**Gantry robot for stacking concrete blocks**

**Who needs it, and why**
- Owners of running concrete block plants, replacing a worn stacker between conveyors that stay where they are.
- At the dry end, the robot grips a whole layer of loose blocks from its four sides, lifts it off its production board, turns it and stacks it on a cube.
- We build 12 a year, to order.

**What it must handle**
- Payload: 500 kg.
- Layers 950 to 1,300 mm long, 650 to 1,000 mm wide and up to 240 mm high.
- Endless turning, either way.
- One layer every 20 s, 4,000 hours a year.

**What it must fit**
- Two parallel conveyors pass under the machine, centre lines 2.8 m apart, tops 800 mm above the floor. With their guards they need a clear strip 4.8 m wide.
- Cubes are up to 1.2 m high.
- Plan, with access: 8.5 x 2.8 m. Roof: 7.2 m.
- The floor takes M20 anchors and a machine of up to 6.5 t.
- Supply: 400 V three-phase, 23 kW of motors.

**Safety and upkeep**
- Neither a stop nor a power failure may drop the layer or let the lift fall.
- Abrasive concrete dust, indoors. The plant fences the whole area.
- Fitters need permanent access to the top, to EN ISO 14122.
- Wearing parts of the drives must be changed on site, without taking the machine down.

**Who makes it**
- A steel fabricator with its own machine shop. Its mill travels 2.5 m in one set-up.
- A small crew erects each machine with one crane.

## Design

**1. What the conveyors and cubes ask for**

The gripping edge must come down to 800 mm to take a layer, and above 2,000 mm to clear a full cube. I choose 725 to 2,325 mm, a lift of 1,600. The conveyors ask for 2,800 mm of travel; I give 3,180.

The estimated masses are 1,210 kg for the carriage, 575 for the mast and 775 for the clamp. With 500 kg of blocks, the lift carries 1,850 kg, or 18.2 kN, and the girders carry 3,060 kg, or 30 kN. The rare worst case is a run into the end buffers at full speed, estimated at 96 kN a buffer.

**2. A portal that leaves the strip free**

Four legs stand 5,800 x 1,800 mm apart, which leaves 5,340 mm between their base plates. Legs are 220 x 220 x 8 tube. The buffer case puts 48 kN on each leg. A leg held at both ends doesn't bend at half height, so its ends see 48 kN x 1.77 m = 85 kN m, or about 190 MPa, against a yield of 355.

Girders are 400 x 200 x 10. With 15 kN in the middle, each sags 15,000 x 5,580³ / (48 x 210,000 x 2.44 x 10⁸) = 1.1 mm. A 200 square tube of the same wall would sag over 5 mm and make the carriage climb out of each dip.

**3. A rigid mast under a 7.2 m roof**

At full lift, the tension rods on the mast reach 6,467 mm. A telescopic mast would save height that nobody needs, and add guides in the dust.

The mast is two 200 x 100 x 8 columns with a 500 mm gap. Both lift belts run in the gap, with their pitch lines in one plane with the mast's axis. On a closed 300 mm box they would pull at least 150 mm off it, and the drive's 27 kN peak would tip the guides with 4 kN m. Four size 35 rails and eight blocks guide the columns. A run into the end buffers stops the carriage at 2 x 96 / 3.06 = 63 m/s²; what that does to the mast, its guides and the layer has yet to be calculated, and may call for softer buffers.

**4. Lifting without a counterweight**

Balancing the empty mast and clamp takes 1,350 kg. That brings the machine to 7.25 t, over the floor's limit, and every kilogram would also have to travel. So the motor carries everything.

- Motor: 11 kW, 70 N m, through 36:1 to 56-tooth pulleys of 124.8 mm pitch radius. 70 x 36 x 0.95 / 0.1248 = 19 kN, at 0.54 m/s.
- Belts: two, 14 mm pitch, 115 wide. Each carries 9 kN at rest and 13.5 at the drive's peak, against 17 for its teeth.
- Brake: 100 N m. 100 x 36 / 0.1248 = 28.8 kN, or 1.6 times the load of 18.2. If it closes while the lift sinks, it can load each belt with 14.4 kN, against 17. A brake of 120 N m would hold 34.6 kN, but could load each belt with 17.3, slightly over its limit.

**5. Travel on fixed belts**

Two 55 mm belts lie still between the girders, and the carriage pulls itself along them. A 5.5 kW motor through 28:1 gives 3.7 kN and 1.4 m/s; its 9 kN peak accelerates 3,060 kg at 2.9 m/s².

Four long size 45 blocks are rated at 94.5 kN each. At 8.5 kN mean and a load factor of 1.5, they last (94.5 / 12.75)³ x 50 = 20,000 km. At 5.6 m a layer and 180 layers an hour, that is five years.

Solid buffer posts, 80 x 60, take 96 kN at 150 mm above their feet: 225 MPa, where S355 this thick yields at 335.

**6. Endless turning**

Endless turning rules out a cable loop, so a flat slip ring sits inside a four-point slewing ring. An 18-tooth pinion drives the ring's 108 outer teeth. 7 N m x 33 x 6 x 0.9 = 1,250 N m, at 90 degrees a second.

**7. Two pairs of jaws that never meet**

Main jaws open from 850 to 1,450 mm, side jaws from 550 to 1,150. The largest layer has 75 mm free on every side. The main jaws grip over 520 and are at most 540 wide at the height of the side jaws' pads, so they fit between closed side jaws, and their flanges pass 3 mm above those of the side jaws.

One servo cylinder of 10 kN spans each pair, and a lever with two links keeps it central. A cylinder for each jaw would need no linkage, but four motors have twelve phases, and the slip ring has eight power tracks besides earth.

In a power failure, the lift's brake, closing while the lift sinks, loads the layer most: 500 x 28.8 / 1,850 = 7.8 kN. Four faces at 10 kN hold that at a friction of 0.2, which rubber on concrete should exceed. A brake of 120 N m would raise this to 9.4 kN and 0.24. Ribbed rubber pads take up the scatter in block size.

Feeler bars 270 mm above the jaw edge detect a stray block or a layer that is too high. A laser sensor measures each layer.

**8. Making twelve a year**

- Structure: sawn tube and cut plate, MAG welded. This needs no patterns or dies.
- Seats for rails, blocks, bearings and gearboxes: milled after welding, because welding pulls them out of line. Those that must align share a set-up, except the travel rails' seats.
- Travel rail seats: two lengths of 2,100 mm, each within the mill's stroke; the second is set in line with the first. Lift rail seats are 2,400, in one.
- Belt clamps: milled. Idlers, axles and clevis pins: turned from C45. Shafts and pinion: 42CrMo4.
- Grip pads: rubber moulded on steel backs, 14 a machine, the only pieces that need moulds.
- Bought: gearmotors, cylinders, rails and blocks, belts, pulleys, bearings, slewing ring, slip ring, energy chains and sensors.

**9. Cables**

Cables rise up a rear leg and cross to the carriage in one energy chain; a second chain feeds the mast. Plugs between the two let either set be changed alone. The jaw motors and head sensors are fed through the slip ring.

**10. Assembly and service**

1. Stand the two end frames; bolt in girders, anchor beams and rails.
2. Lower the carriage, with its drives, onto its blocks; fit the end buffers, then thread, clamp and tension the travel belts.
3. Push the mast up through it from below; fit cap and stops.
4. Thread, clamp and tension the lift belts.
5. Fit slewing ring, turning drive and top plate, then the clamp, built on the bench.
6. Fit guardrails and ladder; lay cables and set the encoders.

All seven idlers lie in slots closed by screwed caps and come out with the mast in place. The turning gearmotor lifts off upward with its pinion. For new belts, the mast rests on its upper stops. For work under the head, a pin locks mast to carriage at either of two heights.

**11. Check against the brief**

- Payload 500 kg: not shown yet. On the estimated masses, only 4 % of the lift's rated force is left for friction and for errors in them. The first mast and clamp must be weighed, and the motor's load over a whole cycle worked out before release. The grip between loose blocks is still to be tested.
- Layer sizes and 240 mm height: met, by 850 to 1,450, 550 to 1,150 and 270 mm.
- Endless turning: met, as all cables to the head pass the slip ring.
- Conveyors and cubes: met, with 3,180 mm of travel and jaw edges from 725 to 2,325 mm.
- Clear strip 4.8 m: met, 5.34 m.
- 20 s a layer: to be tested. Four lifts of 1.3 m, two travels and two jaw moves take about 17 s, without the brakes' times.
- 4,000 hours a year: five years calculated for the travel guides. The lift guides' life and the welds' fatigue, at 720,000 layers a year, still need their sums; other wear to be tested.
- Plan and roof: the roof is met, 6.47 m. The plan is 7.44 x 2.51 m as drawn, but missed with the access asked for below, which takes 7.98 x 2.82 m, where 8.5 x 2.8 is allowed. The carriage is 1,520 mm wide, and each side needs 650 more: 25 of clearance, 45 for the inner guardrail, 500 to walk on and 80 for the outer guardrail with its bolts.
- Mass 6.5 t: open until the catch and the new access are drawn and added up. Without them it is estimated at 5.9 t, and they must stay within the other 0.6 t.
- 400 V, 23 kW: met, 5.5 + 11 + 2.2 + 2 + 2 = 22.7 kW.
- M20 anchors: they fit, six a leg. A run into the buffers pulls each of three with about 77 kN. Only 105 mm apart, they share one cone of concrete, so their 230 kN must be calculated for the plant's floor, then tested. If it can't hold them, the base plates must grow or the buffers be softer.
- Stop or power failure: met at rest, while brake and belts are sound. A power failure while the lift sinks loads each belt with 14.4 kN at most, against 17, and is still to be tested. The jaws' brakes close before each lift. Missed if the lift's brake or a belt fails: there is no second lift brake or catch, and one belt left alone would carry 18.2 kN against 17. The carriage must get a catch that grips the mast if the brake or a belt fails; its force has to be worked out so that the jaws keep the layer.
- Dust: to be tested. Blocks have wipers and the travel rails have caps, but belts, pulleys and pinion run open. If they wear too fast, they must get covers.
- Service on site: met for belts, idlers and gearmotors, and for pulleys and their bearings, which come off with their shafts; the slewing ring needs the clamp taken off first.
- EN ISO 14122: missed. The gap between hand rail and knee rail is right, at 497.5 mm, where 500 is allowed; knee rails 10 mm lower would leave 507.5. But the ladder's rungs stand 17 mm from the leg, where 200 is asked, its cage is 895 mm from them, where 800 is the most, and the ladder has no gate. The side decks are 425 mm wide, where 600 is normal, and no guardrail stands along the opening between the girders. I traded the room for a compact frame. Before release, the ladder must get a self-closing gate and a shallower cage, and the side decks must grow to 500 mm between guardrails, the least for rare use. The inner guardrails must close off the opening all round, clear the carriage and open for work on it. At the right end of its travel, the lift motor reaches over the landing to 52 mm from the outer rail, so landing and ladder must move out 640 mm: that leaves 600 to stand on, 45 for a guardrail and 50 of clearance. Carriage or railings must lose 20 mm of width to keep all this within 2.8 m.
- One crane, small crew: likely, as everything arrives in bolted units, but not proven. The crane's load and hook height under the roof must be checked, and erection is still to be tested.

The model that follows still lacks the catch and the new access. It can't be released for building without both.

design.py (build123d, millimetres) builds the pieces and their assembly, and ends with product, the parts list, where each made piece names the folder of its shop programs. Its other words: bodies: what moves as one, the first standing still; joins: how the copies of a body hold; joints: a tree, each at 0 in the pose drawn; stops: copies that meet at the end of a range; loops: pins that close a linkage; couples: gears, screws, belts and cables; cables: drawn only; order: each copy with the way it comes from, and how far; show: about six seconds of the product at work; stands: false if it is held, hung or bolted down; mounted: what a wall, door or bench holds; carries: the load of its use; yearly: how many are made in a year; spec: the ratings, loads, sizes and flows of such a product; turn: leaves its place by turning; drives: what moves each axis; tools: tool points with their payload; unit: two parts of one bought reducer or screw. Part 1 of 6:

FILE: design.py
"""Block plant gantry stacking robot: a with travel, lift, an endlessly turning head and two pairs of jaws."""

import math
from collections import defaultdict, namedtuple
from functools import cache

from build123d import *


Stock = namedtuple("Stock", "w h wall", defaults=[0])  # a hollow section, or a solid bar if it has no wall
Guide = namedtuple("Guide", "w h waist pitch screw hole head sink")  # a profile rail
Block = namedtuple("Block", "h gap w body flange length steel along across screw deep")  # its runner block
Pillow = namedtuple("Pillow", "bore h length w bolts foot top body seat ring short outer rim grub")
Clip = namedtuple("Clip", "groove t slot lug back eye wide gap")  # a circlip to DIN 471
Chain = namedtuple("Chain", "cables inner radius cleat")  # an energy chain: what lies in it, its clear width, its bend, and the length of its cleats
Servo = namedtuple("Servo", "side length pinion reach")  # a motor, its pinion's diameter and how far that stands out

# ---------------------------------------------------------------- portal frame
SPAN, WIDTH, DECK = 5800, 1800, 3770  # leg centres along and across; floor to deck
LEG, LEG_TOP = Stock(220, 220, 8), 3720
LEG_CAP = (210, 210, 10)
BASE, ANCHOR_HOLE, ANCHOR_PITCH = (460, 300, 40), 22, (370, 105)  # for M20 floor anchors
VENT = 6  # lets the air out of a welded hollow
TIE, TIE_Z = Stock(150, 100, 5), (705, 2175)
CROSS_BEAM = Stock(200, 400, 8)
GIRDER, TRACK = Stock(200, 400, 10), 1400  # track: between the two rails
JOINT_W, JOINT_Z = 380, (3350, LEG_TOP)  # the bolted joint of a girder
JOINT_PAD_T, JOINT_PLATE_T = 25, 20
JOINT_BOLTS = [(y, z) for y in (-157, 157) for z in (3455, 3550, 3645)]
LEG_X, LEG_Y, RAIL_Y = SPAN / 2, WIDTH / 2, TRACK / 2
LEG_IN, LEG_OUT, LEG_FACE = LEG_X - LEG.w / 2, LEG_X + LEG.w / 2, LEG_Y + LEG.h / 2
BETWEEN_LEGS = WIDTH - LEG.h
GIRDER_END = LEG_IN - JOINT_PAD_T - JOINT_PLATE_T
GIRDER_IN, GIRDER_OUT = RAIL_Y - GIRDER.w / 2, RAIL_Y + GIRDER.w / 2

# ---------------------------------------------------------------- deck, guardrail, ladder
GUARD_H, KNEE_Z = 1100, 4310  # the knee rail leaves 497.5 under the hand rail, where 500 is allowed
POST, KNEE, TOE = Stock(45, 45, 2.5), Stock(35, 35, 2), Stock(5, 100)
POST_PITCH, DECK_Y, DECK_LEFT = 985, 1225, -3440
DECK_T, DECK_FOLD, PANEL_GAP = 5, 40, 0.5
BRACKET = Stock(40, 80, 4)
TAB_W, TAB_T, TAB_TOP = 45, 20, 3825  # a tab takes 300 N on the hand rail at 141 MPa
TOE_GAP, POST_BOLT_Z, SPLICE_Z = 10, 3803, 4760
POST_SLEEVE, ROD_SLEEVE, SLEEVE_GAP = 20, 32, 0.2  # welded in where a bolt or a tension rod passes through a hollow section
BALCONY_POST_Y, LANDING_PITCH = 620, 940
BEARER = Stock(20, 45)  # under the landing
LANDING_SCREW_Y = (-500, 0, 500)
POST_X = [k * POST_PITCH for k in range(-3, 4)]
POST_Y = DECK_Y - TOE.w - POST.w / 2
POST_L, HAND_Z = GUARD_H - POST.h, DECK + GUARD_H - POST.h / 2
GUARD_END = POST_X[-1] + POST.w / 2
DECK_END = GUARD_END + TOE.w
PANEL_L = 2 * DECK_END / 3 - PANEL_GAP
BRACKET_TOP = DECK - DECK_FOLD
BRACKET_Z, TOE_Z = BRACKET_TOP - BRACKET.h / 2, DECK + TOE_GAP + TOE.h / 2
BALCONY_X = DECK_LEFT + TOE.w + POST.w / 2
LANDING_POST_Y = [POST_Y - k * LANDING_PITCH for k in (1, 2)]
LANDING_EDGE = LANDING_POST_Y[-1] - POST.w / 2
LADDER_W, LADDER_FOOT, RUNG_FIRST, RUNG_PITCH, RUNGS = 470, 160, 205, 238, 15
LADDER_LUG, LADDER_LUG_L, LADDER_LUG_Z = Stock(12, 60), 190, (560, 1990, 3180)
HOOP, HOOP_FIRST, HOOP_PITCH, HOOP_OUT, HOOP_BACK, HOOP_CORNER, HOOP_R = Stock(5, 40), 2351, 833, 3965, -535, 175, 30
STRAP, STRAP_X = Stock(30, 5), 3490
STILE_BACK = LEG_OUT + LADDER_LUG.w
STILE_X, STILE_Y = STILE_BACK + POST.w / 2, (-POST_Y, LADDER_W - POST_Y)
HOOP_FRONT = -POST_Y - (POST.w + HOOP.w) / 2
PLUG_HEAD, PLUG_DEEP, PLUG_TIGHT = 3, 14, 0.06

# ---------------------------------------------------------------- guides, belts and buffers
RAIL_45, RAIL_35, RAIL_25 = Guide(45, 38, 33, 105, 12, 14, 20, 17), Guide(34, 29, 25, 80, 8, 9, 14, 12), Guide(23, 22, 16.6, 60, 6, 7, 11, 9)  # ISO 12090 sizes 45, 35 and 25
BLOCK_45 = Block(70, 9.5, 86, 86, 12, 171, 129, 80, 60, 10, 17)  # 8.5 kN mean on each travel block, at a load factor of 1.5, gives 20,000 km
BLOCK_35, BLOCK_25 = Block(55, 7.5, 70, 70, 12, 112.4, 80, 50, 50, 8, 12), Block(36, 5.5, 70, 47, 14, 84, 58, 45, 57, 8, 14)
GUIDE_PLAY = 0.15
# Every face that carries a rail, a block, a bearing or a gearbox is milled after welding, those that must be in line in one set-up.
RAIL_EDGE, RAIL_CAP_T = 5, 4  # the reference edge that a rail is pushed against; the caps that keep dust out of the travel rails
SHIM = 1  # on every lift block, picked on assembly to the width between the milled towers
BELT_PITCH, BELT_BACK, BELT_LAND, BELT_TIP = 14, 2.6, 1.4, 7.4  # HTD 14M; back, land and tooth tip from the pitch line
BELT_TOOTH = [(-4.4, BELT_LAND), (-3.9, 4.9), (-1.7, BELT_TIP), (1.7, BELT_TIP), (3.9, 4.9), (4.4, BELT_LAND)]
GROOVE_D, GROOVE_DEEP = 10, 6.4
PULLEY_TEETH, PULLEY_FLANGE, PULLEY_FLANGE_T = 56, 270, 4
PULLEY_R = PULLEY_TEETH * BELT_PITCH / (2 * math.pi)
BELT_SQUEEZE, LOOP_LEAVES = 0.2, 18  # under a clamp; degrees round an idler at which the loop is clear of the straight run
TRAVEL_BELT_W, TRAVEL_BELT_Y, TRAVEL_BELT_Z, TRAVEL_PULLEY_W = 55, 45, 3710, 70
LIFT_BELT_W, LIFT_BELT_Y, LIFT_PULLEY_W = 115, 138, 132  # the teeth in mesh bear 17 kN a belt, against 9 at rest and 13.5 at the drive's peak
CLAMP_TEETH, CLAMP_T, TRAVEL_CLAMP_W, LIFT_CLAMP_W = 10, 20, 200, 170
CLAMP_L, CLAMP_BOLT_X, CLAMP_BOLT_EDGE = CLAMP_TEETH * BELT_PITCH, (-42, 0, 42), 16
CLAMP_SPACER = Stock(26, BELT_BACK + BELT_LAND - BELT_SQUEEZE)  # beside the belt: the screws are torqued on it, and it sets the squeeze
CLAMP_BED_T, CLAMP_BED_END, CLAMP_LUG = 15, 100, Stock(30, 60)
ROD_D, ROD_L, TRAVEL_ROD_Y, LIFT_ROD_Y = 20, 350, 45, 108
TRAVEL_CLAMP_X = 165 * BELT_PITCH
ANCHOR_BEAM, ANCHOR_X, ANCHOR_PLATE = Stock(60, 120, 6), 2530, (150, 130, 12)
ANCHOR_TOP = DECK - DECK_T
ANCHOR_BOLTS = [(x, z) for x in (-55, 55) for z in (3660, 3725)]
TRAVEL_BRIDGE, TRAVEL_BRIDGE_L, LIFT_BRIDGE, LIFT_BRIDGE_L = Stock(50, 50), 150, Stock(60, 55), 330
TRAVEL_SEAT, TRAVEL_RAIL_L = Stock(60, 20), 4200
BUFFER_D, BUFFER_H, BUFFER_STUD = 100, 60, 41
BUFFER_FACE, BUFFER_Z, BUFFER_POST, BUFFER_TOP = 2070, 3965, Stock(80, 60), 4000  # a run into the buffers at full speed, 96 kN each, loads a post to 225 MPa
BUFFER_FOOT, BUFFER_FOOT_X, BUFFER_BOLTS, BUFFER_PAD_T = (170, 150, 25), 2190, (120, 108), 20  # and each M16 screw with 58 kN
BUFFER_FOOT_TOP = DECK + BUFFER_PAD_T + BUFFER_FOOT[2]
BUFFER_X = BUFFER_FACE + BUFFER_H + BUFFER_POST.w / 2

# ---------------------------------------------------------------- carriage (x from the mast's axis)
CARRIAGE_X = -125
CARRIAGE_END, SIDE_BEAM, END_BEAM, STRIKE_T = 480, Stock(120, 200, 10), Stock(80, 200, 8), 10
BLOCK_X, BLOCK_PAD, ACCESS_HOLE = 380, (BLOCK_45.steel, BLOCK_45.w, 16), 18
BEAM_LOW = DECK + TRAVEL_SEAT.h + BLOCK_45.h + BLOCK_PAD[2]
BEAM_Z, BEAM_TOP = BEAM_LOW + SIDE_BEAM.h / 2, BEAM_LOW + SIDE_BEAM.h
BEAM_IN, SIDE_IN = CARRIAGE_END - END_BEAM.w, RAIL_Y - SIDE_BEAM.w / 2
LUG_FROM, LUG_TOP, LUG_DROP, LUG_T, LUG_EYE, GUSSET, GUSSET_X = 285, 4215, 100, 15, 45, (95, 105, 12), (318, 452)
TOWER_Z, TOWER_W, TOWER_T, TOWER_CAP, LIFT_BLOCK_Z = (3720, 4350), 100, 20, (125, 100, 15), (3790, 4280)
WEB_T, WEB_TOP, WEB_FOOT = 15, 275, 345
CHAIN_POST, CHAIN_POST_Y, CHAIN_POST_TOP = Stock(60, 120, 4), 350, 5140
CHEEK_Y, CHEEK_T, CHEEK_LOW, CHEEK_NOSE = 205, 20, 3745, [(790, 3780), (680, 3900), (680, 4110)]
IDLER_D, IDLER_BORE, IDLER_L = 160, 98, 400  # large enough for a belt with steel cords to bend backward
BEARING, PRESS_FIT = (40, 110, 27), 0.03  # 6408: bore, outside, width
AXLE_D, AXLE_SLOT, AXLE_L = 39.95, 40.4, 2 * (CHEEK_Y + CHEEK_T)  # each idler drops into open slots in the cheeks
AXLE_CAP, AXLE_CAP_BOLT, AXLE_SEAT, AXLE_CAP_GAP = (100, 30, 36), 35, 45, 1  # length, height, tongue; its screws; from the axle to the slot's mouth; left to draw on
AXLE_NOTCH, AXLE_CAP_TAP = 110, (10, 24)
BEARING_FLOAT, WELD_PLAY = 0.2, 0.4  # between an inner ring and its circlip; at each end of a pin through welded lugs
AXLE_CLIP = Clip(37.5, 1.75, 1.85, 6, 4.4, 2.5, 5, 5.6)  # for a shaft of 40
BACK_R, TOOTH_R = IDLER_D / 2 + BELT_BACK, IDLER_D / 2 + BELT_TIP  # the pitch line round an idler
IDLER_HIGH, IDLER_X = 4023, 290
TRAVEL_IDLERS = [(-IDLER_X, TRAVEL_BELT_Z + BACK_R), (-IDLER_X, IDLER_HIGH), (-96, TRAVEL_BELT_Z + BACK_R)]
LIFT_IDLERS = [(BACK_R, IDLER_HIGH), (IDLER_X, IDLER_HIGH), (590, 3870), (BACK_R, 3830)]
SLACK_BAR, SLACK_BAR_RISE = Stock(30, 8), 16  # it holds a switch over each lift belt, between the first two idlers
SLACK_X, SLACK_BELT_Z = (LIFT_IDLERS[0][0] + IDLER_X) / 2, IDLER_HIGH - IDLER_D / 2
# For work under the head or on the lift drive, a pin goes through a sleeve of the rear column into the rear cheek; otherwise it stands in the rear side beam
LOCK_PIN, LOCK_HANDLE, LOCK_AT, LOCK_LIFTS, LOCK_PARK_X = (25, 170), (40, 45), (42, 3926), (0, 1000), 200
LOCK_SLEEVE, LOCK_HOLE = (26, 36), 28
UCP210, UCP212 = Pillow(50, 57.2, 206, 60, 159, 21, 114, 38, 90, 51.6, 19, 24, 62.5, 9), Pillow(60, 69.8, 241, 70, 184, 25, 138, 45, 110, 65.1, 25.4, 27, 75.6, 10)
PILLOW_SLOT, GRUB, GRUB_ANGLES = (25, 20), (10, 8), (10, -110)  # for a pillow block's bolts; the two grub screws M10 x 1 in its inner ring
PEDESTAL, TRAVEL_PEDESTAL_L, LIFT_PEDESTAL_L = Stock(80, 90), 220, 250
TRAVEL_SHAFT = (-CARRIAGE_END - PEDESTAL.h - UCP210.h, 3965)
LIFT_SHAFT = (550, BEAM_TOP + PEDESTAL.h + UCP212.h)
SHAFT_PLAY, SHAFT_END, COLLAR_RISE, SLEEVE_WALL, SLEEVE_PLAY = 0.02, 5, 6, 5, 0.2
SHOULDER_R, HUB_CHAMFER = 1.5, 2.5  # where a journal meets the collar, and in the bore that stops there
TRAVEL_SLEEVE_L, LIFT_SLEEVE_L, HUB_OUT = 50, 55, 5
TRAVEL_KEY, LIFT_KEY = (14, 9, 56, 5.5, 3.8), (18, 11, 90, 7, 4.4)  # DIN 6885: width, height, length, depth in shaft and hub
KEY_PLAY, KEY_EDGE = 0.04, 0.6  # in a hub; the chamfer of a key, and the corner radius of a hardened keyway
END_WASHER, SHAFT_TAP = (72, 8), (16, 30)
TRAVEL_PILLOW_Y = -(TRAVEL_BELT_Y + TRAVEL_PULLEY_W / 2 + TRAVEL_SLEEVE_L + UCP210.short)
LIFT_PILLOW_Y = -(LIFT_BELT_Y + LIFT_PULLEY_W / 2 + LIFT_SLEEVE_L + UCP212.short)
TRAVEL_BOX_Y = TRAVEL_BELT_Y + TRAVEL_PULLEY_W / 2 + TRAVEL_SLEEVE_L + HUB_OUT
LIFT_BOX_Y = LIFT_BELT_Y + LIFT_PULLEY_W / 2 + LIFT_SLEEVE_L + HUB_OUT

# ---------------------------------------------------------------- gearmotors, about their output shafts
CASE_WALL, CASE_EAR, CASE_FOOT, MESH_GAP = 10, 35, 22, 0.5
LAY_D, HUB_WALL = 30, 12.5
TRAVEL_SERVO, TRAVEL_RATIOS, TRAVEL_CENTRES = Servo(180, 405, 40, 60), (4.5, 6.22), (110, 140)
TRAVEL_CASE_R, TRAVEL_CASE_W, TRAVEL_PAD, TRAVEL_FOOT_Z = 145, 200, (170, 40, 15), 60
TRAVEL_FOOT_X = -CARRIAGE_END - TRAVEL_PAD[2] - TRAVEL_SHAFT[0]
TRAVEL_FOOT_BOLTS = [(y, z) for y in (-CASE_EAR / 2, TRAVEL_CASE_W + CASE_EAR / 2) for z in (-TRAVEL_FOOT_Z, TRAVEL_FOOT_Z)]
LIFT_SERVO, LIFT_RATIOS, LIFT_LAY = Servo(190, 450, 28, 106), (6, 6), (134, -40)
LIFT_CASE_X, LIFT_CASE_W, LIFT_CASE_TOP, LIFT_BED_T, LIFT_PAD = (-140, 290), 230, 140, 12, (360, 40, 13)
LIFT_FOOT_Z, LIFT_FOOT_X = BEAM_TOP + LIFT_BED_T + LIFT_PAD[2] - LIFT_SHAFT[1], (-70, 230)
LIFT_FOOT_BOLTS = [(x, y) for x in LIFT_FOOT_X for y in (-CASE_EAR / 2, LIFT_CASE_W + CASE_EAR / 2)]
LIFT_BED_X, LIFT_BED_Y, LIFT_RIB_Y = (BEAM_IN, 820), (CHEEK_Y + CHEEK_T, 540), 490
TURN_SERVO, TURN_RATIOS, TURN_CENTRES, TURN_CASE_ANGLE = Servo(105, 305, 20, 65), (5.5, 6), (65, 90), -57
TURN_CASE_Z, TURN_CASE_R, TURN_NECK = (75, 180, 210), (88, 65), 100
TURN_FLANGE, TURN_SPIGOT, TURN_BOLT_CIRCLE = (160, 16), (110, 21), 130
# The gearmotor, with its pinion, comes off upward on a plate that is screwed down from above
TURN_PLATE, TURN_PLATE_T, TURN_PLATE_BOLTS = [(-85, 120), (-35, 170), (5, 170), (80, 40)], 15, [(-65, 105), (-15, 150)]  # the rear half of each
TURN_SHAFT_D, TURN_KEY = 35, (10, 8, 45, 5, 3.3)

# ---------------------------------------------------------------- mast
COLUMN, COLUMN_Y, MAST_FOOT, MAST_TOP, COLUMN_LID_T = Stock(200, 100, 8), 300, 2200, 5127, 20
DISC_D, DISC_T, DISC_HOLE = 800, 20, 380
LIFT_SEAT, LIFT_RAIL_L, LIFT_RAIL_Z = Stock(50, 15), 2400, 3800
CAP_TOP, CAP_HALF, CAP_T, CAP_ROOF_T, CAP_FOOT_T, CAP_BOLT_X = 5256, 190, 12, 20, 15, 45
STOP_REACH, STOP_ARM, STOP_T, STOP_RISE, STOP_SEAT_T, STOP_Z = 145, (54, 90), 25, 80, 20, (2500, 5080)
STOP_FOOT, STOP_FOOT_OFF, STOP_BOLTS = (90, 94, 15), 20, (54, 60)
LIFT_CLAMP_Z = [2550 + teeth * BELT_PITCH for teeth in (0, 173)]
LIFT_TAIL, FOOT_ANCHOR_H, FOOT_ANCHOR_T = 42, 180, 20
COLUMN_IN, COLUMN_OUT = COLUMN_Y - COLUMN.h / 2, COLUMN_Y + COLUMN.h / 2
COLUMN_L = MAST_TOP - COLUMN_LID_T - MAST_FOOT
LIFT_RAIL_X = COLUMN.w / 2 + LIFT_SEAT.h
TOWER_X = LIFT_RAIL_X + BLOCK_35.h + SHIM
STOP_H = STOP_RISE + STOP_SEAT_T + BUFFER_H
TRAVEL_RANGE = [s * (BUFFER_FACE - CARRIAGE_END) - CARRIAGE_X for s in (-1, 1)]
LIFT_RANGE = [TOWER_Z[1] + TOWER_CAP[2] - STOP_Z[1] + STOP_H, TOWER_Z[0] - TOWER_CAP[2] - STOP_Z[0] - STOP_H]

# ---------------------------------------------------------------- turning unit
MODULE, RING_TEETH, PINION_TEETH, BACKLASH = 5, 108, 18, 0.3
RING_H, RING_RACE, RING_STEP, RING_BALL, RING_CIRCLES, RING_BOLTS = 60, 454, 10, 20, (410, 496), 16
PINION_X = MODULE * (RING_TEETH + PINION_TEETH) / 2
PINION_W, PINION_HUB, PINION_RECESS, RECESS_R, PINION_WASHER = 48, (60, 15), (52, 12), 1, (48, 8)
PINION_L = PINION_W + PINION_HUB[1]
RING_PLAY, PILOT_DEEP, PILOT_PLAY, RING_GROOVE = 0.2, 3, 0.05, 560  # the inner ring sits in a recess of the disc, the outer one on a spigot of the top plate
DISC_LOW = MAST_FOOT - DISC_T
RING_LOW = DISC_LOW + PILOT_DEEP - RING_H
TOP_Z, PINION_Z, TURN_Z = RING_LOW + PILOT_DEEP, RING_LOW + 7, MAST_FOOT + TURN_PLATE_T
# A flat slip ring in the slewing ring's bore: one face of its platter has the nine power tracks at a pitch of 10, the other the eighteen signal tracks at 5
SLIP_D, SLIP_PLATTER, SLIP_FLANGE, SLIP_CIRCLE, SLIP_HUB, SLIP_H = 280, (250, 10), (160, 16), 140, 60, MAST_FOOT - TOP_Z
SLIP_SOCKETS = [(70, y) for y in (45, 0, -45)]
SLIP_ARM, SLIP_ARM_BOLTS, SLIP_ARM_ANGLE, SLIP_MOUNT = (160, 30, 4), (90, 120, 220), -90, (20, 20, 12)  # the arm ends on a rubber mount, so the stator floats: diameter, height, stud

# ---------------------------------------------------------------- clamp
PAYLOAD = 500  # kg, one layer of blocks
TOP_PLATE, TOP_PLATE_ROUND, TOP_PLATE_HOLE = (450, 800, 20), 530, 100
ZERO_PIN, ZERO_PIN_AT = (16, 60), (-20, -380)  # marks the turn axis's zero
HEAD_PLATE, HEAD_PLATE_Z, HEAD_CORNER = (940, 800, 20), 1835, 15
HEAD_WINDOWS, HEAD_WINDOW_L, RAIL_TRACK = ((-165, 170), (140, 120)), 300, (30, 1)  # middle and width of each; the milled track under a jaw rail
HOLD_DOWN = (9, (220, 660))  # holes and their pitch, for the screws that hold the head plate on the mill
PILLAR_D, PILLAR_AT, PILLAR_TAP = 50, (195, 370), (16, 32)
HEAD_TOP = HEAD_PLATE_Z + HEAD_PLATE[2]
PILLAR_L = TOP_Z - TOP_PLATE[2] - HEAD_TOP
JAW_LOW, JAW_FLANGE, JAW_STIFFENER, JAW_TUBE = 1280, Stock(70, 12), Stock(60, 60, 4), Stock(80, 80, 5)
# The main jaws are narrower than the closed side jaws, and their flanges pass over those of the side jaws, so each pair has its whole stroke wherever the other stands
MAIN_PLATE, SIDE_PLATE, MAIN_FLANGE_L = Stock(15, 125), Stock(15, 110), 760
# Screwed-on pads stand 35 clear of all steel; their ribs give 2 to 3 at 10 kN, which takes up the scatter of the blocks
GRIP, GRIP_PITCH, GRIP_BACK_T, GRIP_BASE, GRIP_RIBS, MAIN_RIB, SIDE_RIB = (258, 105, 35), 260, 5, 5, 6, (26, 18), (16, 8)  # a rib: root and tip
GRIP_BOLTS, GRIP_BOLT_HOLE = (172, 60), 15
ARM_T, JAW_PAD, JAW_STROKE = 20, (80, 72, 15), 300
MAIN_OPEN, MAIN_SHUT, MAIN_JAW_L, MAIN_GAUGE, MAIN_BLOCKS, MAIN_RAIL_L = 1000, 850, 2 * GRIP_PITCH, (280, 205), (180, -330), 900
SIDE_OPEN, SIDE_SHUT, SIDE_JAW_L, SIDE_GAUGE, SIDE_BLOCKS, SIDE_RAIL_L = 900, 550, 5 * GRIP_PITCH, (385, 310), (220, -170), 780
MAIN_RAIL_Z, SIDE_RAIL_Z = HEAD_TOP - RAIL_TRACK[1], HEAD_PLATE_Z + RAIL_TRACK[1]
MAIN_ARM_Z, SIDE_ARM_Z = MAIN_RAIL_Z + BLOCK_25.h + JAW_PAD[2], SIDE_RAIL_Z - BLOCK_25.h - JAW_PAD[2]
MAIN_ARM_LOW, MAIN_ARM_HOLE = JAW_LOW + MAIN_PLATE.h + JAW_FLANGE.h, (20, 355, 2005)  # for a sling
MAIN_ARM = [(595, MAIN_ARM_LOW), (675, MAIN_ARM_LOW), (750, 1885), (750, 2005), (660, 2090), (250, 2090), (130, 2010), (-380, 2010), (-380, MAIN_ARM_Z), (622, MAIN_ARM_Z)]  # outward, height
MAIN_TOE = [(655, 1295), (675, MAIN_ARM_LOW), (675, 1540), (615, 1540)]  # lapped on the inside of the arm
SIDE_ARM = [(575, 1285), (650, 1590), (640, 1700), (560, SIDE_ARM_Z), (-250, SIDE_ARM_Z), (-250, 1660), (250, 1635), (535, 1635)]
ARM_THROAT = 90
MAIN_TUBE, SIDE_TUBE = (700, 1875), (585, 1595)
CLEVIS_T, CLEVIS_GAP, CLEVIS_R, PIN_D, PIN_HOLE, PIN_HEAD = 15, 32, 32, 24.96, 25, (34, 5)
PIN_CLIP = Clip(23.9, 1.2, 1.3, 4.4, 3, 2, 4, 4.2)  # for a shaft of 25
CYLINDER_SHUT, CYLINDER_SIDE, CYLINDER_BORE, CYLINDER_ROD, SCREW_D, SCREW_LEAD = 1060, 110, 76, 55, 40, 10
CYLINDER_X = (116, 176, 230, 900, 950)  # end cap, gear housing, barrel, front cap, its face
CYLINDER_MOTOR, CYLINDER_MOTOR_Y, ROD_END = (100, 300), 115, (94, 60, 31, 36, 42)  # rod end M24 x 2: length, head, width, hexagon, thread
STUD_IN, STUD_OUT = 34, 14  # of a stud, in its eye and outside it, where a jam nut locks the eye at the angle of its pin
ROD_END_HEAD = 22  # across the head of the eye that swivels
MAIN_PIN_Z, SIDE_PIN_Z, FRONT_PIN = 2023, 1700, 590
MAIN_PIN = (CYLINDER_SHUT + MAIN_OPEN - MAIN_SHUT) / 2
REAR_PIN = CYLINDER_SHUT + SIDE_OPEN - SIDE_SHUT - FRONT_PIN
LEVER_R, LEVER_W, LEVER_END, LINK_W, LINK_T, LINK_PLAY, LINK_Y = 170, 80, 40, 36, 15, 0.5, 120  # with one jaw stopped, the cylinder's 12 kN load the lever to 130 MPa
MAIN_LINK, SIDE_LINK, MAIN_LEVER_Z, SIDE_LEVER_Z = 785, 570, 1920, 1775
PIVOT_D, PIVOT_BUSH, PIVOT_HEAD, PIVOT_THREAD, STUD_D = 16, 18, (24, 11), (12, 18), 45  # ISO 7379 shoulder screws
PIVOT_SHOULDER, STUD_HOLE = 25, STUD_D + SLEEVE_GAP  # the shoulder under a lever is let into its pivot; a side jaw's stud goes through both walls of its tube
# The feelers guard against a crash: they meet a stray block or a layer over 270 high before the jaws' frames do. The layer sensor measures every layer.
FEELER, FEELER_L, FEELER_AT, FEELER_Z, FEELER_LIFT = Stock(60, 60, 6), 770, (440, 360), 1550, 80
FEELER_ROD, FEELER_TOP, FEELER_COLLAR = 19.95, 2135, (20, 44, 30)  # the collar: bore, outside, width
FEELER_GUIDE, FEELER_GUIDE_TOP = (22, 32, 30), 1865  # bore, outside, seat in the head plate; it is long enough not to jam under a push at the bar's end
FEELER_BUSH = (20, 23, 20)  # in each end of a guide
FEELER_OFF, FEELER_TAP = 25, (10, 20)  # from the back of the angle to its rods; their thread
FEELER_HANGER, FEELER_HANGER_Y, FEELER_SWITCH_Z = (160, 155, 15), 160, 1720
FEELER_FLAG, FEELER_TRIP = 30, 22  # its width, and the lift at which it covers the switch
FEELER_FLAG_TOP, FEELER_GUIDE_LOW = FEELER_SWITCH_Z - FEELER_TRIP, FEELER_Z + FEELER.wall + FEELER_LIFT
LAYER_SENSOR_X, LAYER_SENSOR_OUT = 230, 12  # it looks down through the head plate, between the centring lever and the side jaws

# ---------------------------------------------------------------- electrics
BOX, BOX_X, BOX_WALL, BOX_LID, BOX_FLOOR, BOX_BOLT_X = (160, 56, 230), -40, 3, 4, 16, 50
LID_SCREWS = (138, 208)
BOARD, BOARD_HOLES, BOARD_Z, BOARD_BOSS = (120, 70, 1.6), (110, 60), 70, 6
SWITCH_D, SWITCH_L, SWITCH_GAP, SWITCH_HOLE = 12, 55, 2, 12.5  # inductive, M12 x 1
MOTOR_SOCKET, SIGNAL_SOCKET = (27, 30), (14, 15)  # keyed sockets, M23 for a hybrid cable and M12 for a switch
# A cam begins a braking distance ahead of its buffer. Over it the safety controller watches the speed, and stops an axis that isn't slowing down.
TRAVEL_CAM, LIFT_CAM, CAM_OVERRUN = (500, 30, 10), (30, 120, 10), 30
LIFT_SWITCH, TRAVEL_SWITCH_IN, TRAVEL_SWITCH_Z = (-70, 3950), 50, 3660
CABLES = {"travel": 14, "turn": 11, "main jaws": 11, "side jaws": 11, "head signals": 7, "carriage signals": 9, "lift": 17}  # diameters
MAST_CABLES, SWITCH_LEAD, CABLE_GAP = ("turn", "main jaws", "side jaws", "head signals"), 5, 5
TRAVEL_CHAIN, LIFT_CHAIN = Chain(tuple(CABLES), 125, 150, 164), Chain(MAST_CABLES, 77, 200, 100)
CHAIN_H, CHAIN_END, CHAIN_END_AT = 35, (50, 8, 4), 45  # over the links; an end bracket's length, cheeks and floor; from its cleat
CLEAT, CLEAT_BED, CLEAT_EDGE, CLEAT_SQUEEZE = (20, 20), (30, 12), 10, 0.4  # half a strain relief for a row of cables, and its bed
CLEAT_OUT = CLEAT_BED[1] + CLEAT[0]
TOW, TOW_Y, TOW_Z, TOW_X = Stock(75, 150, 9), 575, 3600, -470
TRAY, TRAY_T, TRAY_X, TRAY_L = (175, 160), 2, -2650, 1640  # three lengths
CHAIN_Z = TOW_Z - 2 * TRAVEL_CHAIN.radius
TRAY_Y, TRAY_Z = GIRDER_IN - TRAY[0] / 2, CHAIN_Z - CHAIN_H / 2 - TRAY_T
LEG_CLEAT_Z, TRAY_CLEAT_X, TOW_CLEAT_X = (1750, 2350, 2950), TRAY_X + 60, TOW_X + CLEAT_BED[0] / 2
# The lift chain hangs between the chain post and an arm on the rear column, down whose back the cables run on
HANGER, HANGER_Y, HANGER_Z, CHAIN_ARM_BOLTS = Stock(200, 100, CLEAT_BED[1]), 490, 4850, (45, 50)
CHAIN_POST_X = -BEAM_IN - END_BEAM.w / 2
HANGER_X = CHAIN_POST_X + CHAIN_POST.w / 2
CHAIN_ARM_X = HANGER_X + 2 * (CLEAT_OUT + LIFT_CHAIN.radius)
MAST_CLEAT_X, MAST_CLEAT_Z = -32, (4450, 3750, 3100, 2450)
PLUG_BOX, PLUG_BOX_Y, PLUG_PLATE, PLUG_BOX_BOLTS = (160, 110, 90), 500, (200, 120, 10), (180, 80)  # on the left end beam, between the two chains
SOCKET_PLATE, SOCKET_Z, SOCKET_BOX, SOCKET_BOLTS = (180, 480, 10), 1200, (176, 240, 90), (140, 300)
STOP_BOX, STOP_BOX_Z, STOP_BOX_BOLTS = (68, 68, 53), 1010, 84
GLANDS, GLAND_L, GLAND_OUT, GLAND_ROWS, GLAND_PITCH = {9: 20, 13: 24, 17: 30}, 20, 35, (25, 65), 22  # M16, M20 and M25: the thickest cable, and across flats
EARTH_AT, EARTH_GLAND, EARTH_LUG = (70, 985), 50, (13, 2, 30, 7.5, 11, 5.5, 8.4)  # the lug: width, thickness, length, barrel across and along, its bore, the eye
HEAD_EARTH_AT, HEAD_EARTH_LUG = (-140, -60), (10, 1.7, 23, 5.5, 8, 3.8, 6.4)  # under the top plate

# Screws that carry load are of class 10.9 or better and torqued. Threadlocker of medium strength locks all but the earth screws
CLEARANCE = {3: 3.4, 4: 4.5, 6: 6.6, 8: 9, 10: 11, 12: 13.5, 16: 17.5, 20: 22}
PITCH = {3: 0.5, 4: 0.7, 6: 1, 8: 1.25, 10: 1.5, 12: 1.75, 16: 2, 20: 2.5}
NUT = {10: (16, 8.4), 12: (18, 6), 20: (30, 18), 24: (36, 12)}  # across flats, height; M12 and M24 are thin ones
WASHER = (17, 30, 3)
HEX_KEY = {3: 2.5, 4: 3, 6: 5, 8: 6, 10: 8, 12: 10, 16: 14, 20: 17}
COUNTERSUNK = 2.24  # head over thread, ISO 10642
LEAD_IN = 1

UP, DOWN, RIGHT, LEFT, BACK, FRONT = (Vector(v) for v in ((0, 0, 1), (0, 0, -1), (1, 0, 0), (-1, 0, 0), (0, 1, 0), (0, -1, 0)))
ALONG_X, ALONG_Y, ALONG_Z = Plane.YZ, Plane.XZ, Plane.XY
LOW = (Align.CENTER, Align.CENTER, Align.MIN)
BOTH = (-1, 1)


# ================================================================ features that many pieces share
def facing(at, out, x=None):
    """A place whose z points along out."""
    return Plane(origin=at, x_dir=x, z_dir=out).location


def row(length, pitch):
    count = round(length / pitch)
    return [(k - (count - 1) / 2) * pitch for k in range(count)]


def grid(along, across, x=0, y=0):
    return [(x + a * along / 2, y + b * across / 2) for a in BOTH for b in BOTH]


def polar(radius, degrees, x=0, y=0):
    return x + radius * math.cos(math.radians(degrees)), y + radius * math.sin(math.radians(degrees))


def bolt_circle(d, count, first, x=0):
    return [polar(d / 2, first + 360 * k / count, x) for k in range(count)]


def length_of(stock, length, along, mitres=(0, 0)):
    """A length of bar or hollow section about its middle; a mitre of 1 or -1 cuts that end at 45 degrees."""
    with BuildPart() as bar:
        with BuildSketch(along):
            if stock.wall:
                RectangleRounded(stock.w, stock.h, 2 * stock.wall)
                RectangleRounded(stock.w - 2 * stock.wall, stock.h - 2 * stock.wall, stock.wall, mode=Mode.SUBTRACT)
            else:
                Rectangle(stock.w, stock.h)
        extrude(amount=length / 2 + stock.w * any(mitres), both=True)
        for end, mitre in zip(BOTH, mitres if any(mitres) else ()):
            split(bisect_by=Plane(origin=along.z_dir * end * length / 2, z_dir=(along.x_dir * mitre - along.z_dir) * end), keep=Keep.TOP)
    return bar.part


def plate(outline, t, holes=(), corner=0):
    """A flat piece on z = 0: a (length, width) or a list of corners, with (diameter, places) of its holes."""
    with BuildPart() as flat:
        with BuildSketch() as shape:
            Rectangle(*outline) if isinstance(outline, tuple) else Polygon(*outline, align=None)
            if corner:
                fillet(shape.vertices(), corner)
            for d, places in holes:
                with Locations(*places):
                    Circle(d / 2, mode=Mode.SUBTRACT)
        extrude(amount=t, dir=UP)
    return flat.part


def turned(profile):
    """A solid of revolution about z through (radius, z) corners."""
    with BuildPart() as round_piece:
        with BuildSketch(Plane.XZ):
            Polygon(*profile, align=None)
        revolve(axis=Axis.Z)
    return round_piece.part


def ring(bore, outside, length, lead_in=0):
    with BuildPart() as sleeve:
        Cylinder(outside / 2, length, align=LOW)
        if bore:
            Cylinder(bore / 2, length, align=LOW, mode=Mode.SUBTRACT)
        if lead_in:
            chamfer(sleeve.edges().filter_by(GeomType.CIRCLE), lead_in)
    return sleeve.part


def rounds(d, length, way, places, mode=Mode.ADD):
    with Locations(*[facing(at, way) for at in places]):
        Cylinder(d / 2, length, align=LOW, mode=mode)


def drill(d, depth, way, places):
    rounds(d, depth, way, places, Mode.SUBTRACT)


def tap_blind(m, depth, way, places):
    """A thread of that depth in a core hole three pitches deeper, which ends in the drill's point."""
    core, floor = (m - PITCH[m]) / 2, depth + 3 * PITCH[m]
    hole = turned([(0, 0), (m / 2, 0), (m / 2, depth), (core, depth), (core, floor), (0, floor + 0.6 * core)])
    with Locations(*[facing(at, way) for at in places]):
        add(hole, mode=Mode.SUBTRACT)


def countersink(m, way, places):
    with Locations(*[facing(at, way) for at in places]):
        Cone(COUNTERSUNK * m / 2, m / 2, (COUNTERSUNK - 1) * m / 2, align=LOW, mode=Mode.SUBTRACT)


def brick(x, y, z, mode=Mode.ADD):
    """A box between (from, to) on each axis."""
    with Locations(tuple(sum(span) / 2 for span in (x, y, z))):
        Box(*[abs(span[1] - span[0]) for span in (x, y, z)], mode=mode)


def about(middle, size):
    return middle - size / 2, middle + size / 2


def flat_at(z, places):
    return [(*at, z) for at in places]


# ================================================================ portal frame
def make_base_plate():
    anchors = [(s * ANCHOR_PITCH[0] / 2, k * ANCHOR_PITCH[1]) for s in BOTH for k in (-1, 0, 1)]
    return plate(BASE[:2], BASE[2], [(ANCHOR_HOLE, [*anchors, (0, 0)])], corner=15)  # the middle hole drains the leg


def make_leg():
    return length_of(LEG, LEG_TOP - BASE[2], ALONG_Z)


def make_leg_cap():
    return plate(LEG_CAP[:2], LEG_CAP[2], corner=12)


def make_tie():
    return length_of(TIE, BETWEEN_LEGS, ALONG_Y)


def make_cross_beam():
    return length_of(CROSS_BEAM, BETWEEN_LEGS, ALONG_Y)


def make_girder_pad():
    low, high = JOINT_Z
    return plate((JOINT_W, high - low), JOINT_PAD_T, [(20, [(y, z - (low + high) / 2) for y, z in JOINT_BOLTS])], corner=5)


def make_girder():
    with BuildPart() as girder:
        add(length_of(GIRDER, 2 * GIRDER_END, ALONG_X))
        drill(10, GIRDER.wall, FRONT, [(s * ANCHOR_X + x, GIRDER.w / 2, z - DECK + GIRDER.h / 2) for s in BOTH for x, z in ANCHOR_BOLTS])
        drill(VENT, GIRDER.wall, BACK, [(x, -GIRDER.w / 2, BRACKET_Z - DECK + GIRDER.h / 2) for x in POST_X[1:-1]])
    return girder.part


def make_girder_end():
    low, high = (z - DECK for z in JOINT_Z)
    half = [(JOINT_W / 2, low), (JOINT_W / 2, high), (GIRDER.w / 2 - 1, high), (GIRDER.w / 2 - 1, 0)]
    return plate(half + [(-y, z) for y, z in half[::-1]], JOINT_PLATE_T, [(CLEARANCE[20], [(y, z - DECK) for y, z in JOINT_BOLTS])], corner=5)


def rail_seat(stock, guide, length):
    """A bar under z = 0, with its reference edge toward +y."""
    with BuildPart() as seat:
        brick(about(0, length), about(0, stock.w), (-stock.h, RAIL_EDGE))
        brick(about(0, length), (-stock.w / 2, guide.w / 2), (0, RAIL_EDGE), Mode.SUBTRACT)
        drill(guide.screw, stock.h, DOWN, [(x, 0, 0) for x in row(length, guide.pitch)])
    return seat.part


def make_travel_rail_seat():
    return rail_seat(TRAVEL_SEAT, RAIL_45, TRAVEL_RAIL_L / 2)  # two lie end to end under each rail, as the mill's table is too short for one


def make_anchor_beam():
    with BuildPart() as beam:
        add(length_of(ANCHOR_BEAM, 2 * (GIRDER_IN - ANCHOR_PLATE[2]), ALONG_Y))
        drill(ROD_SLEEVE + SLEEVE_GAP, ANCHOR_BEAM.w, RIGHT, [(-ANCHOR_BEAM.w / 2, s * TRAVEL_ROD_Y, TRAVEL_BELT_Z - ANCHOR_TOP + ANCHOR_BEAM.h / 2) for s in BOTH])
    return beam.part


def make_rod_sleeve():
    return ring(CLEARANCE[ROD_D], ROD_SLEEVE, ANCHOR_BEAM.w)


def make_anchor_beam_end():
    middle = ANCHOR_TOP - ANCHOR_PLATE[1] / 2
    return plate(ANCHOR_PLATE[:2], ANCHOR_PLATE[2], [(CLEARANCE[10], [(x, z - middle) for x, z in ANCHOR_BOLTS])], corner=5)


def make_buffer_pad():
    return plate(BUFFER_FOOT[:2], BUFFER_PAD_T, [(16, grid(*BUFFER_BOLTS))], corner=8)


def make_buffer_foot():
    return plate(BUFFER_FOOT[:2], BUFFER_FOOT[2], [(CLEARANCE[16], grid(*BUFFER_BOLTS))], corner=8)


def make_buffer_post():
    length = BUFFER_TOP - BUFFER_FOOT_TOP
    with BuildPart() as post:
        add(length_of(BUFFER_POST, length, ALONG_Z))
        tap_blind(16, BUFFER_STUD + 4, RIGHT, [(-BUFFER_POST.w / 2, 0, BUFFER_Z - BUFFER_TOP + length / 2)])
    return post.part


# ================================================================ deck
def channel(length, width, height, t):
    """A sheet with two long edges folded up, on z = 0."""
    with BuildPart() as folded:
        with BuildSketch(Plane.YZ):
            with Locations((0, height)):
                RectangleRounded(width, 2 * height, 2 * t)
                RectangleRounded(width - 2 * t, 2 * (height - t), t, mode=Mode.SUBTRACT)
            with Locations((0, 2 * height)):
                Rectangle(width, 2 * height, mode=Mode.SUBTRACT)
        extrude(amount=length / 2, both=True)
    return folded.part


def make_deck_panel():
    return channel(PANEL_L, DECK_Y - GIRDER_OUT, DECK_FOLD, DECK_T)


def make_deck_bracket():
    return length_of(BRACKET, DECK_Y - GIRDER_OUT, ALONG_Y)


def make_leg_bracket():
    return length_of(BRACKET, DECK_Y - LEG_FACE, ALONG_Y)


def make_balcony_bracket():
    return length_of(BRACKET, -DECK_LEFT - LEG_IN - CROSS_BEAM.w, ALONG_X)


def tab(low):
    return plate((TAB_W, TAB_TOP - low), TAB_T, [(CLEARANCE[10], [(0, POST_BOLT_Z - (TAB_TOP + low) / 2)])], corner=3)


def make_post_tab():
    return tab(BRACKET_TOP - BRACKET.h)


def make_landing_tab():
    return tab(LEG_TOP)


def make_balcony_joist():
    return length_of(KNEE, 2 * DECK_Y, ALONG_Y)


def make_balcony_trimmer():
    return length_of(KNEE, -DECK_LEFT - DECK_END - 2 * KNEE.w, ALONG_X)


def make_balcony_plate():
    depth, tongue = -DECK_LEFT - DECK_END, -DECK_LEFT - GIRDER_END - JOINT_PLATE_T - 1
    half = [(0, DECK_Y), (depth, DECK_Y), (depth, GIRDER_OUT - 1), (tongue, GIRDER_OUT - 1), (tongue, GIRDER_IN), (depth, GIRDER_IN)]
    return plate(half + [(x, -y) for x, y in half[::-1]], DECK_T)


def make_landing_bearer():
    with BuildPart() as bearer:
        add(length_of(BEARER, BETWEEN_LEGS, ALONG_Y))
        tap_blind(8, 20, DOWN, [(0, y, BEARER.h / 2) for y in LANDING_SCREW_Y])
    return bearer.part


def make_landing_plate():
    depth, step = DECK_END - ANCHOR_X, GIRDER_END + JOINT_PLATE_T + 1 - ANCHOR_X
    half = [(0, GIRDER_IN - 1), (step, GIRDER_IN - 1), (step, GIRDER_OUT - 1), (depth, GIRDER_OUT - 1)]
    return plate(half + [(x, -y) for x, y in half[::-1]], DECK_T, [(CLEARANCE[8], [(depth - BEARER.w / 2, y) for y in LANDING_SCREW_Y])])


# ================================================================ guardrail and ladder
def post(foot_hole, splice_hole):
    with BuildPart() as upright:
        add(length_of(POST, POST_L, ALONG_Z))
        if foot_hole:
            drill(POST_SLEEVE + SLEEVE_GAP, POST.w, BACK, [(0, -POST.w / 2, POST_BOLT_Z - DECK - POST_L / 2)])
        if splice_hole:
            drill(POST_SLEEVE + SLEEVE_GAP, POST.w, RIGHT, [(-POST.w / 2, 0, SPLICE_Z - DECK - POST_L / 2)])
    return upright.part


def make_post():
    return post(True, False)


def make_splice_post():
    return post(True, True)


def make_return_post():
    return post(False, True)


def make_post_sleeve():
    return ring(CLEARANCE[10], POST_SLEEVE, POST.w)


def make_hand_rail():
    return length_of(POST, 2 * GUARD_END, ALONG_X)


def make_knee_rail():
    return length_of(KNEE, POST_PITCH - POST.w, ALONG_X)


def toe_board(length, holes=()):
    with BuildPart() as board:
        add(length_of(TOE, length, ALONG_X))
        if holes:
            drill(CLEARANCE[10], TOE.w, BACK, [(x, -TOE.w / 2, POST_BOLT_Z - TOE_Z) for x in holes])
    return board.part


def make_toe_board():
    return toe_board(2 * GUARD_END, POST_X)


def make_landing_hand_rail():
    return length_of(POST, POST_Y - POST.w / 2 - LANDING_EDGE, ALONG_X)


def make_landing_knee_rail():
    return length_of(KNEE, LANDING_PITCH - POST.w, ALONG_X)


def make_landing_toe_board():
    return toe_board(DECK_Y - LANDING_EDGE, [y - (DECK_Y + LANDING_EDGE) / 2 for y in LANDING_POST_Y])


def make_balcony_hand_rail():
    return length_of(POST, 2 * POST_Y, ALONG_X, (-1, 1))


def make_return_hand_rail():
    return length_of(POST, -BALCONY_X - GUARD_END, ALONG_X, (1, 0))


def make_balcony_knee_rail():
    return length_of(KNEE, 2 * BALCONY_POST_Y - POST.w, ALONG_X)


def make_corner_knee_rail():
    return length_of(KNEE, POST_Y - BALCONY_POST_Y - POST.w / 2, ALONG_X, (1, 0))


def make_return_knee_rail():
    return length_of(KNEE, -BALCONY_X - GUARD_END - POST.w, ALONG_X, (1, 0))


def make_balcony_toe_board():
    return toe_board(2 * DECK_Y, [s * BALCONY_POST_Y for s in BOTH])


def make_return_toe_board():
    return toe_board(-DECK_LEFT - TOE.w - GUARD_END)


def stile(heights):
    top = DECK + GUARD_H
    with BuildPart() as side:
        add(length_of(POST, top - LADDER_FOOT, ALONG_Z))
        drill(POST_SLEEVE + SLEEVE_GAP, POST.w, RIGHT, [(-POST.w / 2, 0, z - (top + LADDER_FOOT) / 2) for z in heights])
    return side.part


def make_front_stile():
    return stile([SPLICE_Z])


def make_rear_stile():
    return stile(LADDER_LUG_Z)


def make_rung():
    return length_of(KNEE, LADDER_W - POST.w, ALONG_Y)


def make_ladder_spacer():
    return length_of(POST, STILE_BACK - GUARD_END, ALONG_X)


def make_ladder_lug():
    return plate((LADDER_LUG_L, LADDER_LUG.h), LADDER_LUG.w, [(CLEARANCE[10], [(LADDER_LUG_L / 2 - POST.w / 2, 0)])], corner=5)


def hoop_path():
    """The middle line of a cage hoop, from the back of the front stile round to the rear one."""
    out, wide, home = HOOP_OUT - STILE_BACK, HOOP_BACK - HOOP_FRONT, LADDER_W + POST.w + HOOP.w
    lead = POST.w + 2 * HOOP.h
    return [(0, 0), (out - HOOP_CORNER, 0), (out, HOOP_CORNER), (out, wide - HOOP_CORNER), (out - HOOP_CORNER, wide), (lead + wide - home, wide), (lead, home), (0, home)]


def make_cage_hoop():
    with BuildPart() as hoop:
        with BuildLine():
            FilletPolyline(*hoop_path(), radius=HOOP_R)
        with BuildSketch(Plane.YZ):
            Rectangle(HOOP.w, HOOP.h)
        sweep()
    return hoop.part


def make_cage_strap():
    return length_of(STRAP, 3 * HOOP_PITCH + HOOP.h, ALONG_Z)


def plug(stock):
    with BuildPart() as cap:
        with BuildSketch():
            RectangleRounded(stock.w, stock.h, 2 * stock.wall)
        extrude(amount=PLUG_HEAD)
        with BuildSketch():
            RectangleRounded(stock.w - 2 * stock.wall + PLUG_TIGHT, stock.h - 2 * stock.wall + PLUG_TIGHT, stock.wall + PLUG_TIGHT / 2)
            Rectangle(stock.w - 4 * stock.wall, stock.h - 4 * stock.wall, mode=Mode.SUBTRACT)
        extrude(amount=-PLUG_DEEP)
    return cap.part


def make_rail_plug():
    return plug(POST)


def make_joist_plug():
    return plug(KNEE)


def make_chain_post_plug():
    return plug(CHAIN_POST)


# ================================================================ profile rails and buffers
def rail_bar(guide, length, play=0):
    w, n, h = guide.w / 2 + play, guide.waist / 2 + play, guide.h
    half = [(w, -play), (w, 0.45 * h), (n, 0.58 * h), (n, 0.68 * h), (w, 0.8 * h), (w, 0.95 * h + play), (w - 0.05 * h, h + play)]
    with BuildPart() as bar:
        with BuildSketch(Plane.YZ):
            Polygon(*half, *[(-y, z) for y, z in half[::-1]], align=None)
        extrude(amount=length / 2, both=True)
    return bar.part


def rail(guide, length):
    with BuildPart() as track:
        add(rail_bar(guide, length))
        with Locations(*[(x, 0, guide.h) for x in row(length, guide.pitch)]):
            CounterBoreHole(guide.hole / 2, guide.head / 2, guide.sink, depth=guide.h)
    return track.part


def runner(guide, block):
    with BuildPart() as truck:
        brick(about(0, block.steel), about(0, block.body), (block.gap, block.h))
        brick(about(0, block.steel), about(0, block.w), (block.h - block.flange, block.h))
        brick(about(0, block.length), about(0, block.body - 2), (block.gap, block.h - 2))  # end caps with wipers
        add(rail_bar(guide, block.length, GUIDE_PLAY), mode=Mode.SUBTRACT)
        for s in BOTH:  # side ports for grease
            drill(0.25 * guide.w, 2, FRONT * s, [(u, s * block.body / 2, (block.gap + block.h - block.flange) / 2) for u in about(0, block.along)])
        drill(block.screw, block.deep, DOWN, flat_at(block.h, grid(block.along, block.across)))
    return truck.part


@cache
def make_travel_rail():
    return rail(RAIL_45, TRAVEL_RAIL_L)


@cache
def make_rail_cap():
    return ring(0, RAIL_45.head + PLUG_TIGHT, RAIL_CAP_T)


@cache
def make_lift_rail():
    return rail(RAIL_35, LIFT_RAIL_L)

@cache
def make_main_jaw_rail():
    return rail(RAIL_25, MAIN_RAIL_L)


@cache
def make_side_jaw_rail():
    return rail(RAIL_25, SIDE_RAIL_L)


@cache
def make_travel_block():
    return runner(RAIL_45, BLOCK_45)


@cache
def make_runner_block():
    return runner(RAIL_35, BLOCK_35)


@cache
def make_jaw_block():
    return runner(RAIL_25, BLOCK_25)


def make_buffer():
    with BuildPart() as buffer:
        Cylinder(BUFFER_D / 2, BUFFER_H, align=LOW)
        fillet(buffer.edges().sort_by(Axis.Z)[-1], 6)
        rounds(16, BUFFER_STUD, DOWN, [(0, 0, 0)])
    return buffer.part


# ================================================================ belts and their clamps
# Each belt is one open length. It is drawn as its straight run, fast to the anchors, and its loop, which goes with the carriage
def belt_run(length, width):
    """A straight run along x with its teeth toward -y."""
    teeth = [(x + u, -depth) for x in row(length, BELT_PITCH) for u, depth in BELT_TOOTH]
    with BuildPart() as run:
        with BuildSketch(Plane.XY.offset(-width / 2)):
            Polygon((-length / 2, -BELT_LAND), *teeth, (length / 2, -BELT_LAND), (length / 2, BELT_BACK), (-length / 2, BELT_BACK), align=None)
        extrude(amount=width, dir=UP, clean=False)
    return run.part


def belt_loop(wheels, heading, width):
    """The belt round wheels (x, y, radius; negative where it turns right), teeth on its right, from and to a straight run of that heading."""
    headings = [heading + math.radians(LOOP_LEAVES)]
    for (x0, y0, r0), (x1, y1, r1) in zip(wheels, wheels[1:]):
        headings.append(math.atan2(y1 - y0, x1 - x0) - math.asin((r1 - r0) / math.hypot(x1 - x0, y1 - y0)))
    headings.append(heading - math.radians(LOOP_LEAVES))
    on = lambda wheel, a, left: (wheel[0] + (wheel[2] - left) * math.sin(a), wheel[1] - (wheel[2] - left) * math.cos(a))
    spans, total = [], 0
    for k, wheel in enumerate(wheels):
        wrap = (math.copysign(1, wheel[2]) * (headings[k + 1] - headings[k]) % math.tau) * abs(wheel[2])
        free = math.dist(on(wheel, headings[k + 1], 0), on(wheels[k + 1], headings[k + 1], 0)) if k + 1 < len(wheels) else 0
        spans.append((total, wrap, wheel, headings[k]))
        total += wrap + free

    def point(s, left):
        start, wrap, wheel, a = [span for span in spans if span[0] <= s][-1]
        a, past = a + min(s - start, wrap) / wheel[2], max(s - start - wrap, 0)
        x, y = on(wheel, a, left)
        return x + past * math.cos(a), y + past * math.sin(a)

    start, _, _, a = max(spans, key=lambda span: abs(span[2][2]))
    first = (start + (a + math.pi / 2) * PULLEY_R) % BELT_PITCH + 2 * BELT_PITCH  # the teeth lie in the pulley's grooves
    teeth = [first + k * BELT_PITCH for k in range(int((total - first) / BELT_PITCH) - 1)]
    toothed = [point(0, -BELT_LAND), *[point(s + u, -depth) for s in teeth for u, depth in BELT_TOOTH], point(total, -BELT_LAND)]
    with BuildPart() as loop:
        with BuildSketch(Plane.XY.offset(-width / 2)):
            with BuildLine():
                for k, (start, wrap, _, _) in enumerate(spans):
                    ThreePointArc(*[point(start + f * wrap, BELT_BACK) for f in (0, 0.5, 1)])
                    if k + 1 < len(spans):
                        Line(point(start + wrap, BELT_BACK), point(spans[k + 1][0], BELT_BACK))
                Polyline(point(0, BELT_BACK), *toothed, point(total, BELT_BACK))
            make_face()
        extrude(amount=width, dir=UP, clean=False)
    return loop.part


@cache
def make_travel_belt():
    return belt_run(2 * TRAVEL_CLAMP_X + CLAMP_L, TRAVEL_BELT_W)


@cache
def make_travel_belt_loop():
    (first, second, third), low = [(x, z - BEAM_Z) for x, z in TRAVEL_IDLERS], TRAVEL_SHAFT[1] - BEAM_Z
    return belt_loop([(*first, BACK_R), (TRAVEL_SHAFT[0], low, -PULLEY_R), (*second, -TOOTH_R), (*third, BACK_R)], 0, TRAVEL_BELT_W)


@cache
def make_lift_belt():
    return belt_run(LIFT_CLAMP_Z[1] - LIFT_CLAMP_Z[0] + CLAMP_L + LIFT_TAIL, LIFT_BELT_W)


@cache
def make_lift_belt_loop():
    (first, second, third, fourth), high = [(x, z - BEAM_Z) for x, z in LIFT_IDLERS], LIFT_SHAFT[1] - BEAM_Z
    return belt_loop([(*first, BACK_R), (*second, BACK_R), (LIFT_SHAFT[0], high, -PULLEY_R), (*third, -TOOTH_R), (*fourth, BACK_R)], -math.pi / 2, LIFT_BELT_W)


def clamp_bolts(width, rows=(0,)):
    return [(u, y + s * (width / 2 - CLAMP_BOLT_EDGE)) for y in rows for u in CLAMP_BOLT_X for s in BOTH]


def toothed_clamp(width):
    with BuildPart() as clamp:
        brick(about(0, CLAMP_L), about(0, width), (-CLAMP_T, 0))
        with BuildSketch(Plane.XZ):
            with Locations(*[(x, 0) for x in row(CLAMP_L, BELT_PITCH)]):
                SlotOverall(2 * GROOVE_DEEP, GROOVE_D, rotation=90)
        extrude(amount=width / 2, both=True, mode=Mode.SUBTRACT)
        drill(CLEARANCE[10], CLAMP_T, DOWN, flat_at(0, clamp_bolts(width)))
    return clamp.part


def make_belt_clamp():
    return toothed_clamp(TRAVEL_CLAMP_W)


def make_lift_belt_clamp():
    return toothed_clamp(LIFT_CLAMP_W)


def make_clamp_spacer():
    return plate((CLAMP_L, CLAMP_SPACER.w), CLAMP_SPACER.h, [(CLEARANCE[10], [(u, CLAMP_SPACER.w / 2 - CLAMP_BOLT_EDGE) for u in CLAMP_BOLT_X])])


LIFT_CLAMP_BOLTS = clamp_bolts(LIFT_CLAMP_W, about(0, 2 * LIFT_BELT_Y))


def clamp_bed(bolts, width):
    outline = [(-CLAMP_L / 2, -width / 2), (CLAMP_BED_END, -width / 2), (CLAMP_BED_END, width / 2), (-CLAMP_L / 2, width / 2)]
    return plate(outline, CLAMP_BED_T, [(10, bolts)])


def make_travel_clamp_bed():
    return clamp_bed(clamp_bolts(TRAVEL_CLAMP_W), TRAVEL_CLAMP_W)


def make_lift_clamp_bed():
    return clamp_bed(LIFT_CLAMP_BOLTS, 2 * LIFT_BELT_Y + LIFT_CLAMP_W)


def rod_bar(stock, length, rod_y, hole):
    with BuildPart() as bar:
        add(length_of(stock, length, ALONG_Y))
        drill(hole, stock.w, RIGHT, [(-stock.w / 2, s * rod_y, 0) for s in BOTH])
    return bar.part


def make_travel_clamp_lug():
    return rod_bar(CLAMP_LUG, TRAVEL_CLAMP_W, TRAVEL_ROD_Y, ROD_D)


def make_lift_clamp_lug():
    return rod_bar(CLAMP_LUG, LIFT_BRIDGE_L, LIFT_ROD_Y, ROD_D)


def make_travel_bridge():
    return rod_bar(TRAVEL_BRIDGE, TRAVEL_BRIDGE_L, TRAVEL_ROD_Y, CLEARANCE[ROD_D])


def make_lift_bridge():
    return rod_bar(LIFT_BRIDGE, LIFT_BRIDGE_L, LIFT_ROD_Y, CLEARANCE[ROD_D])
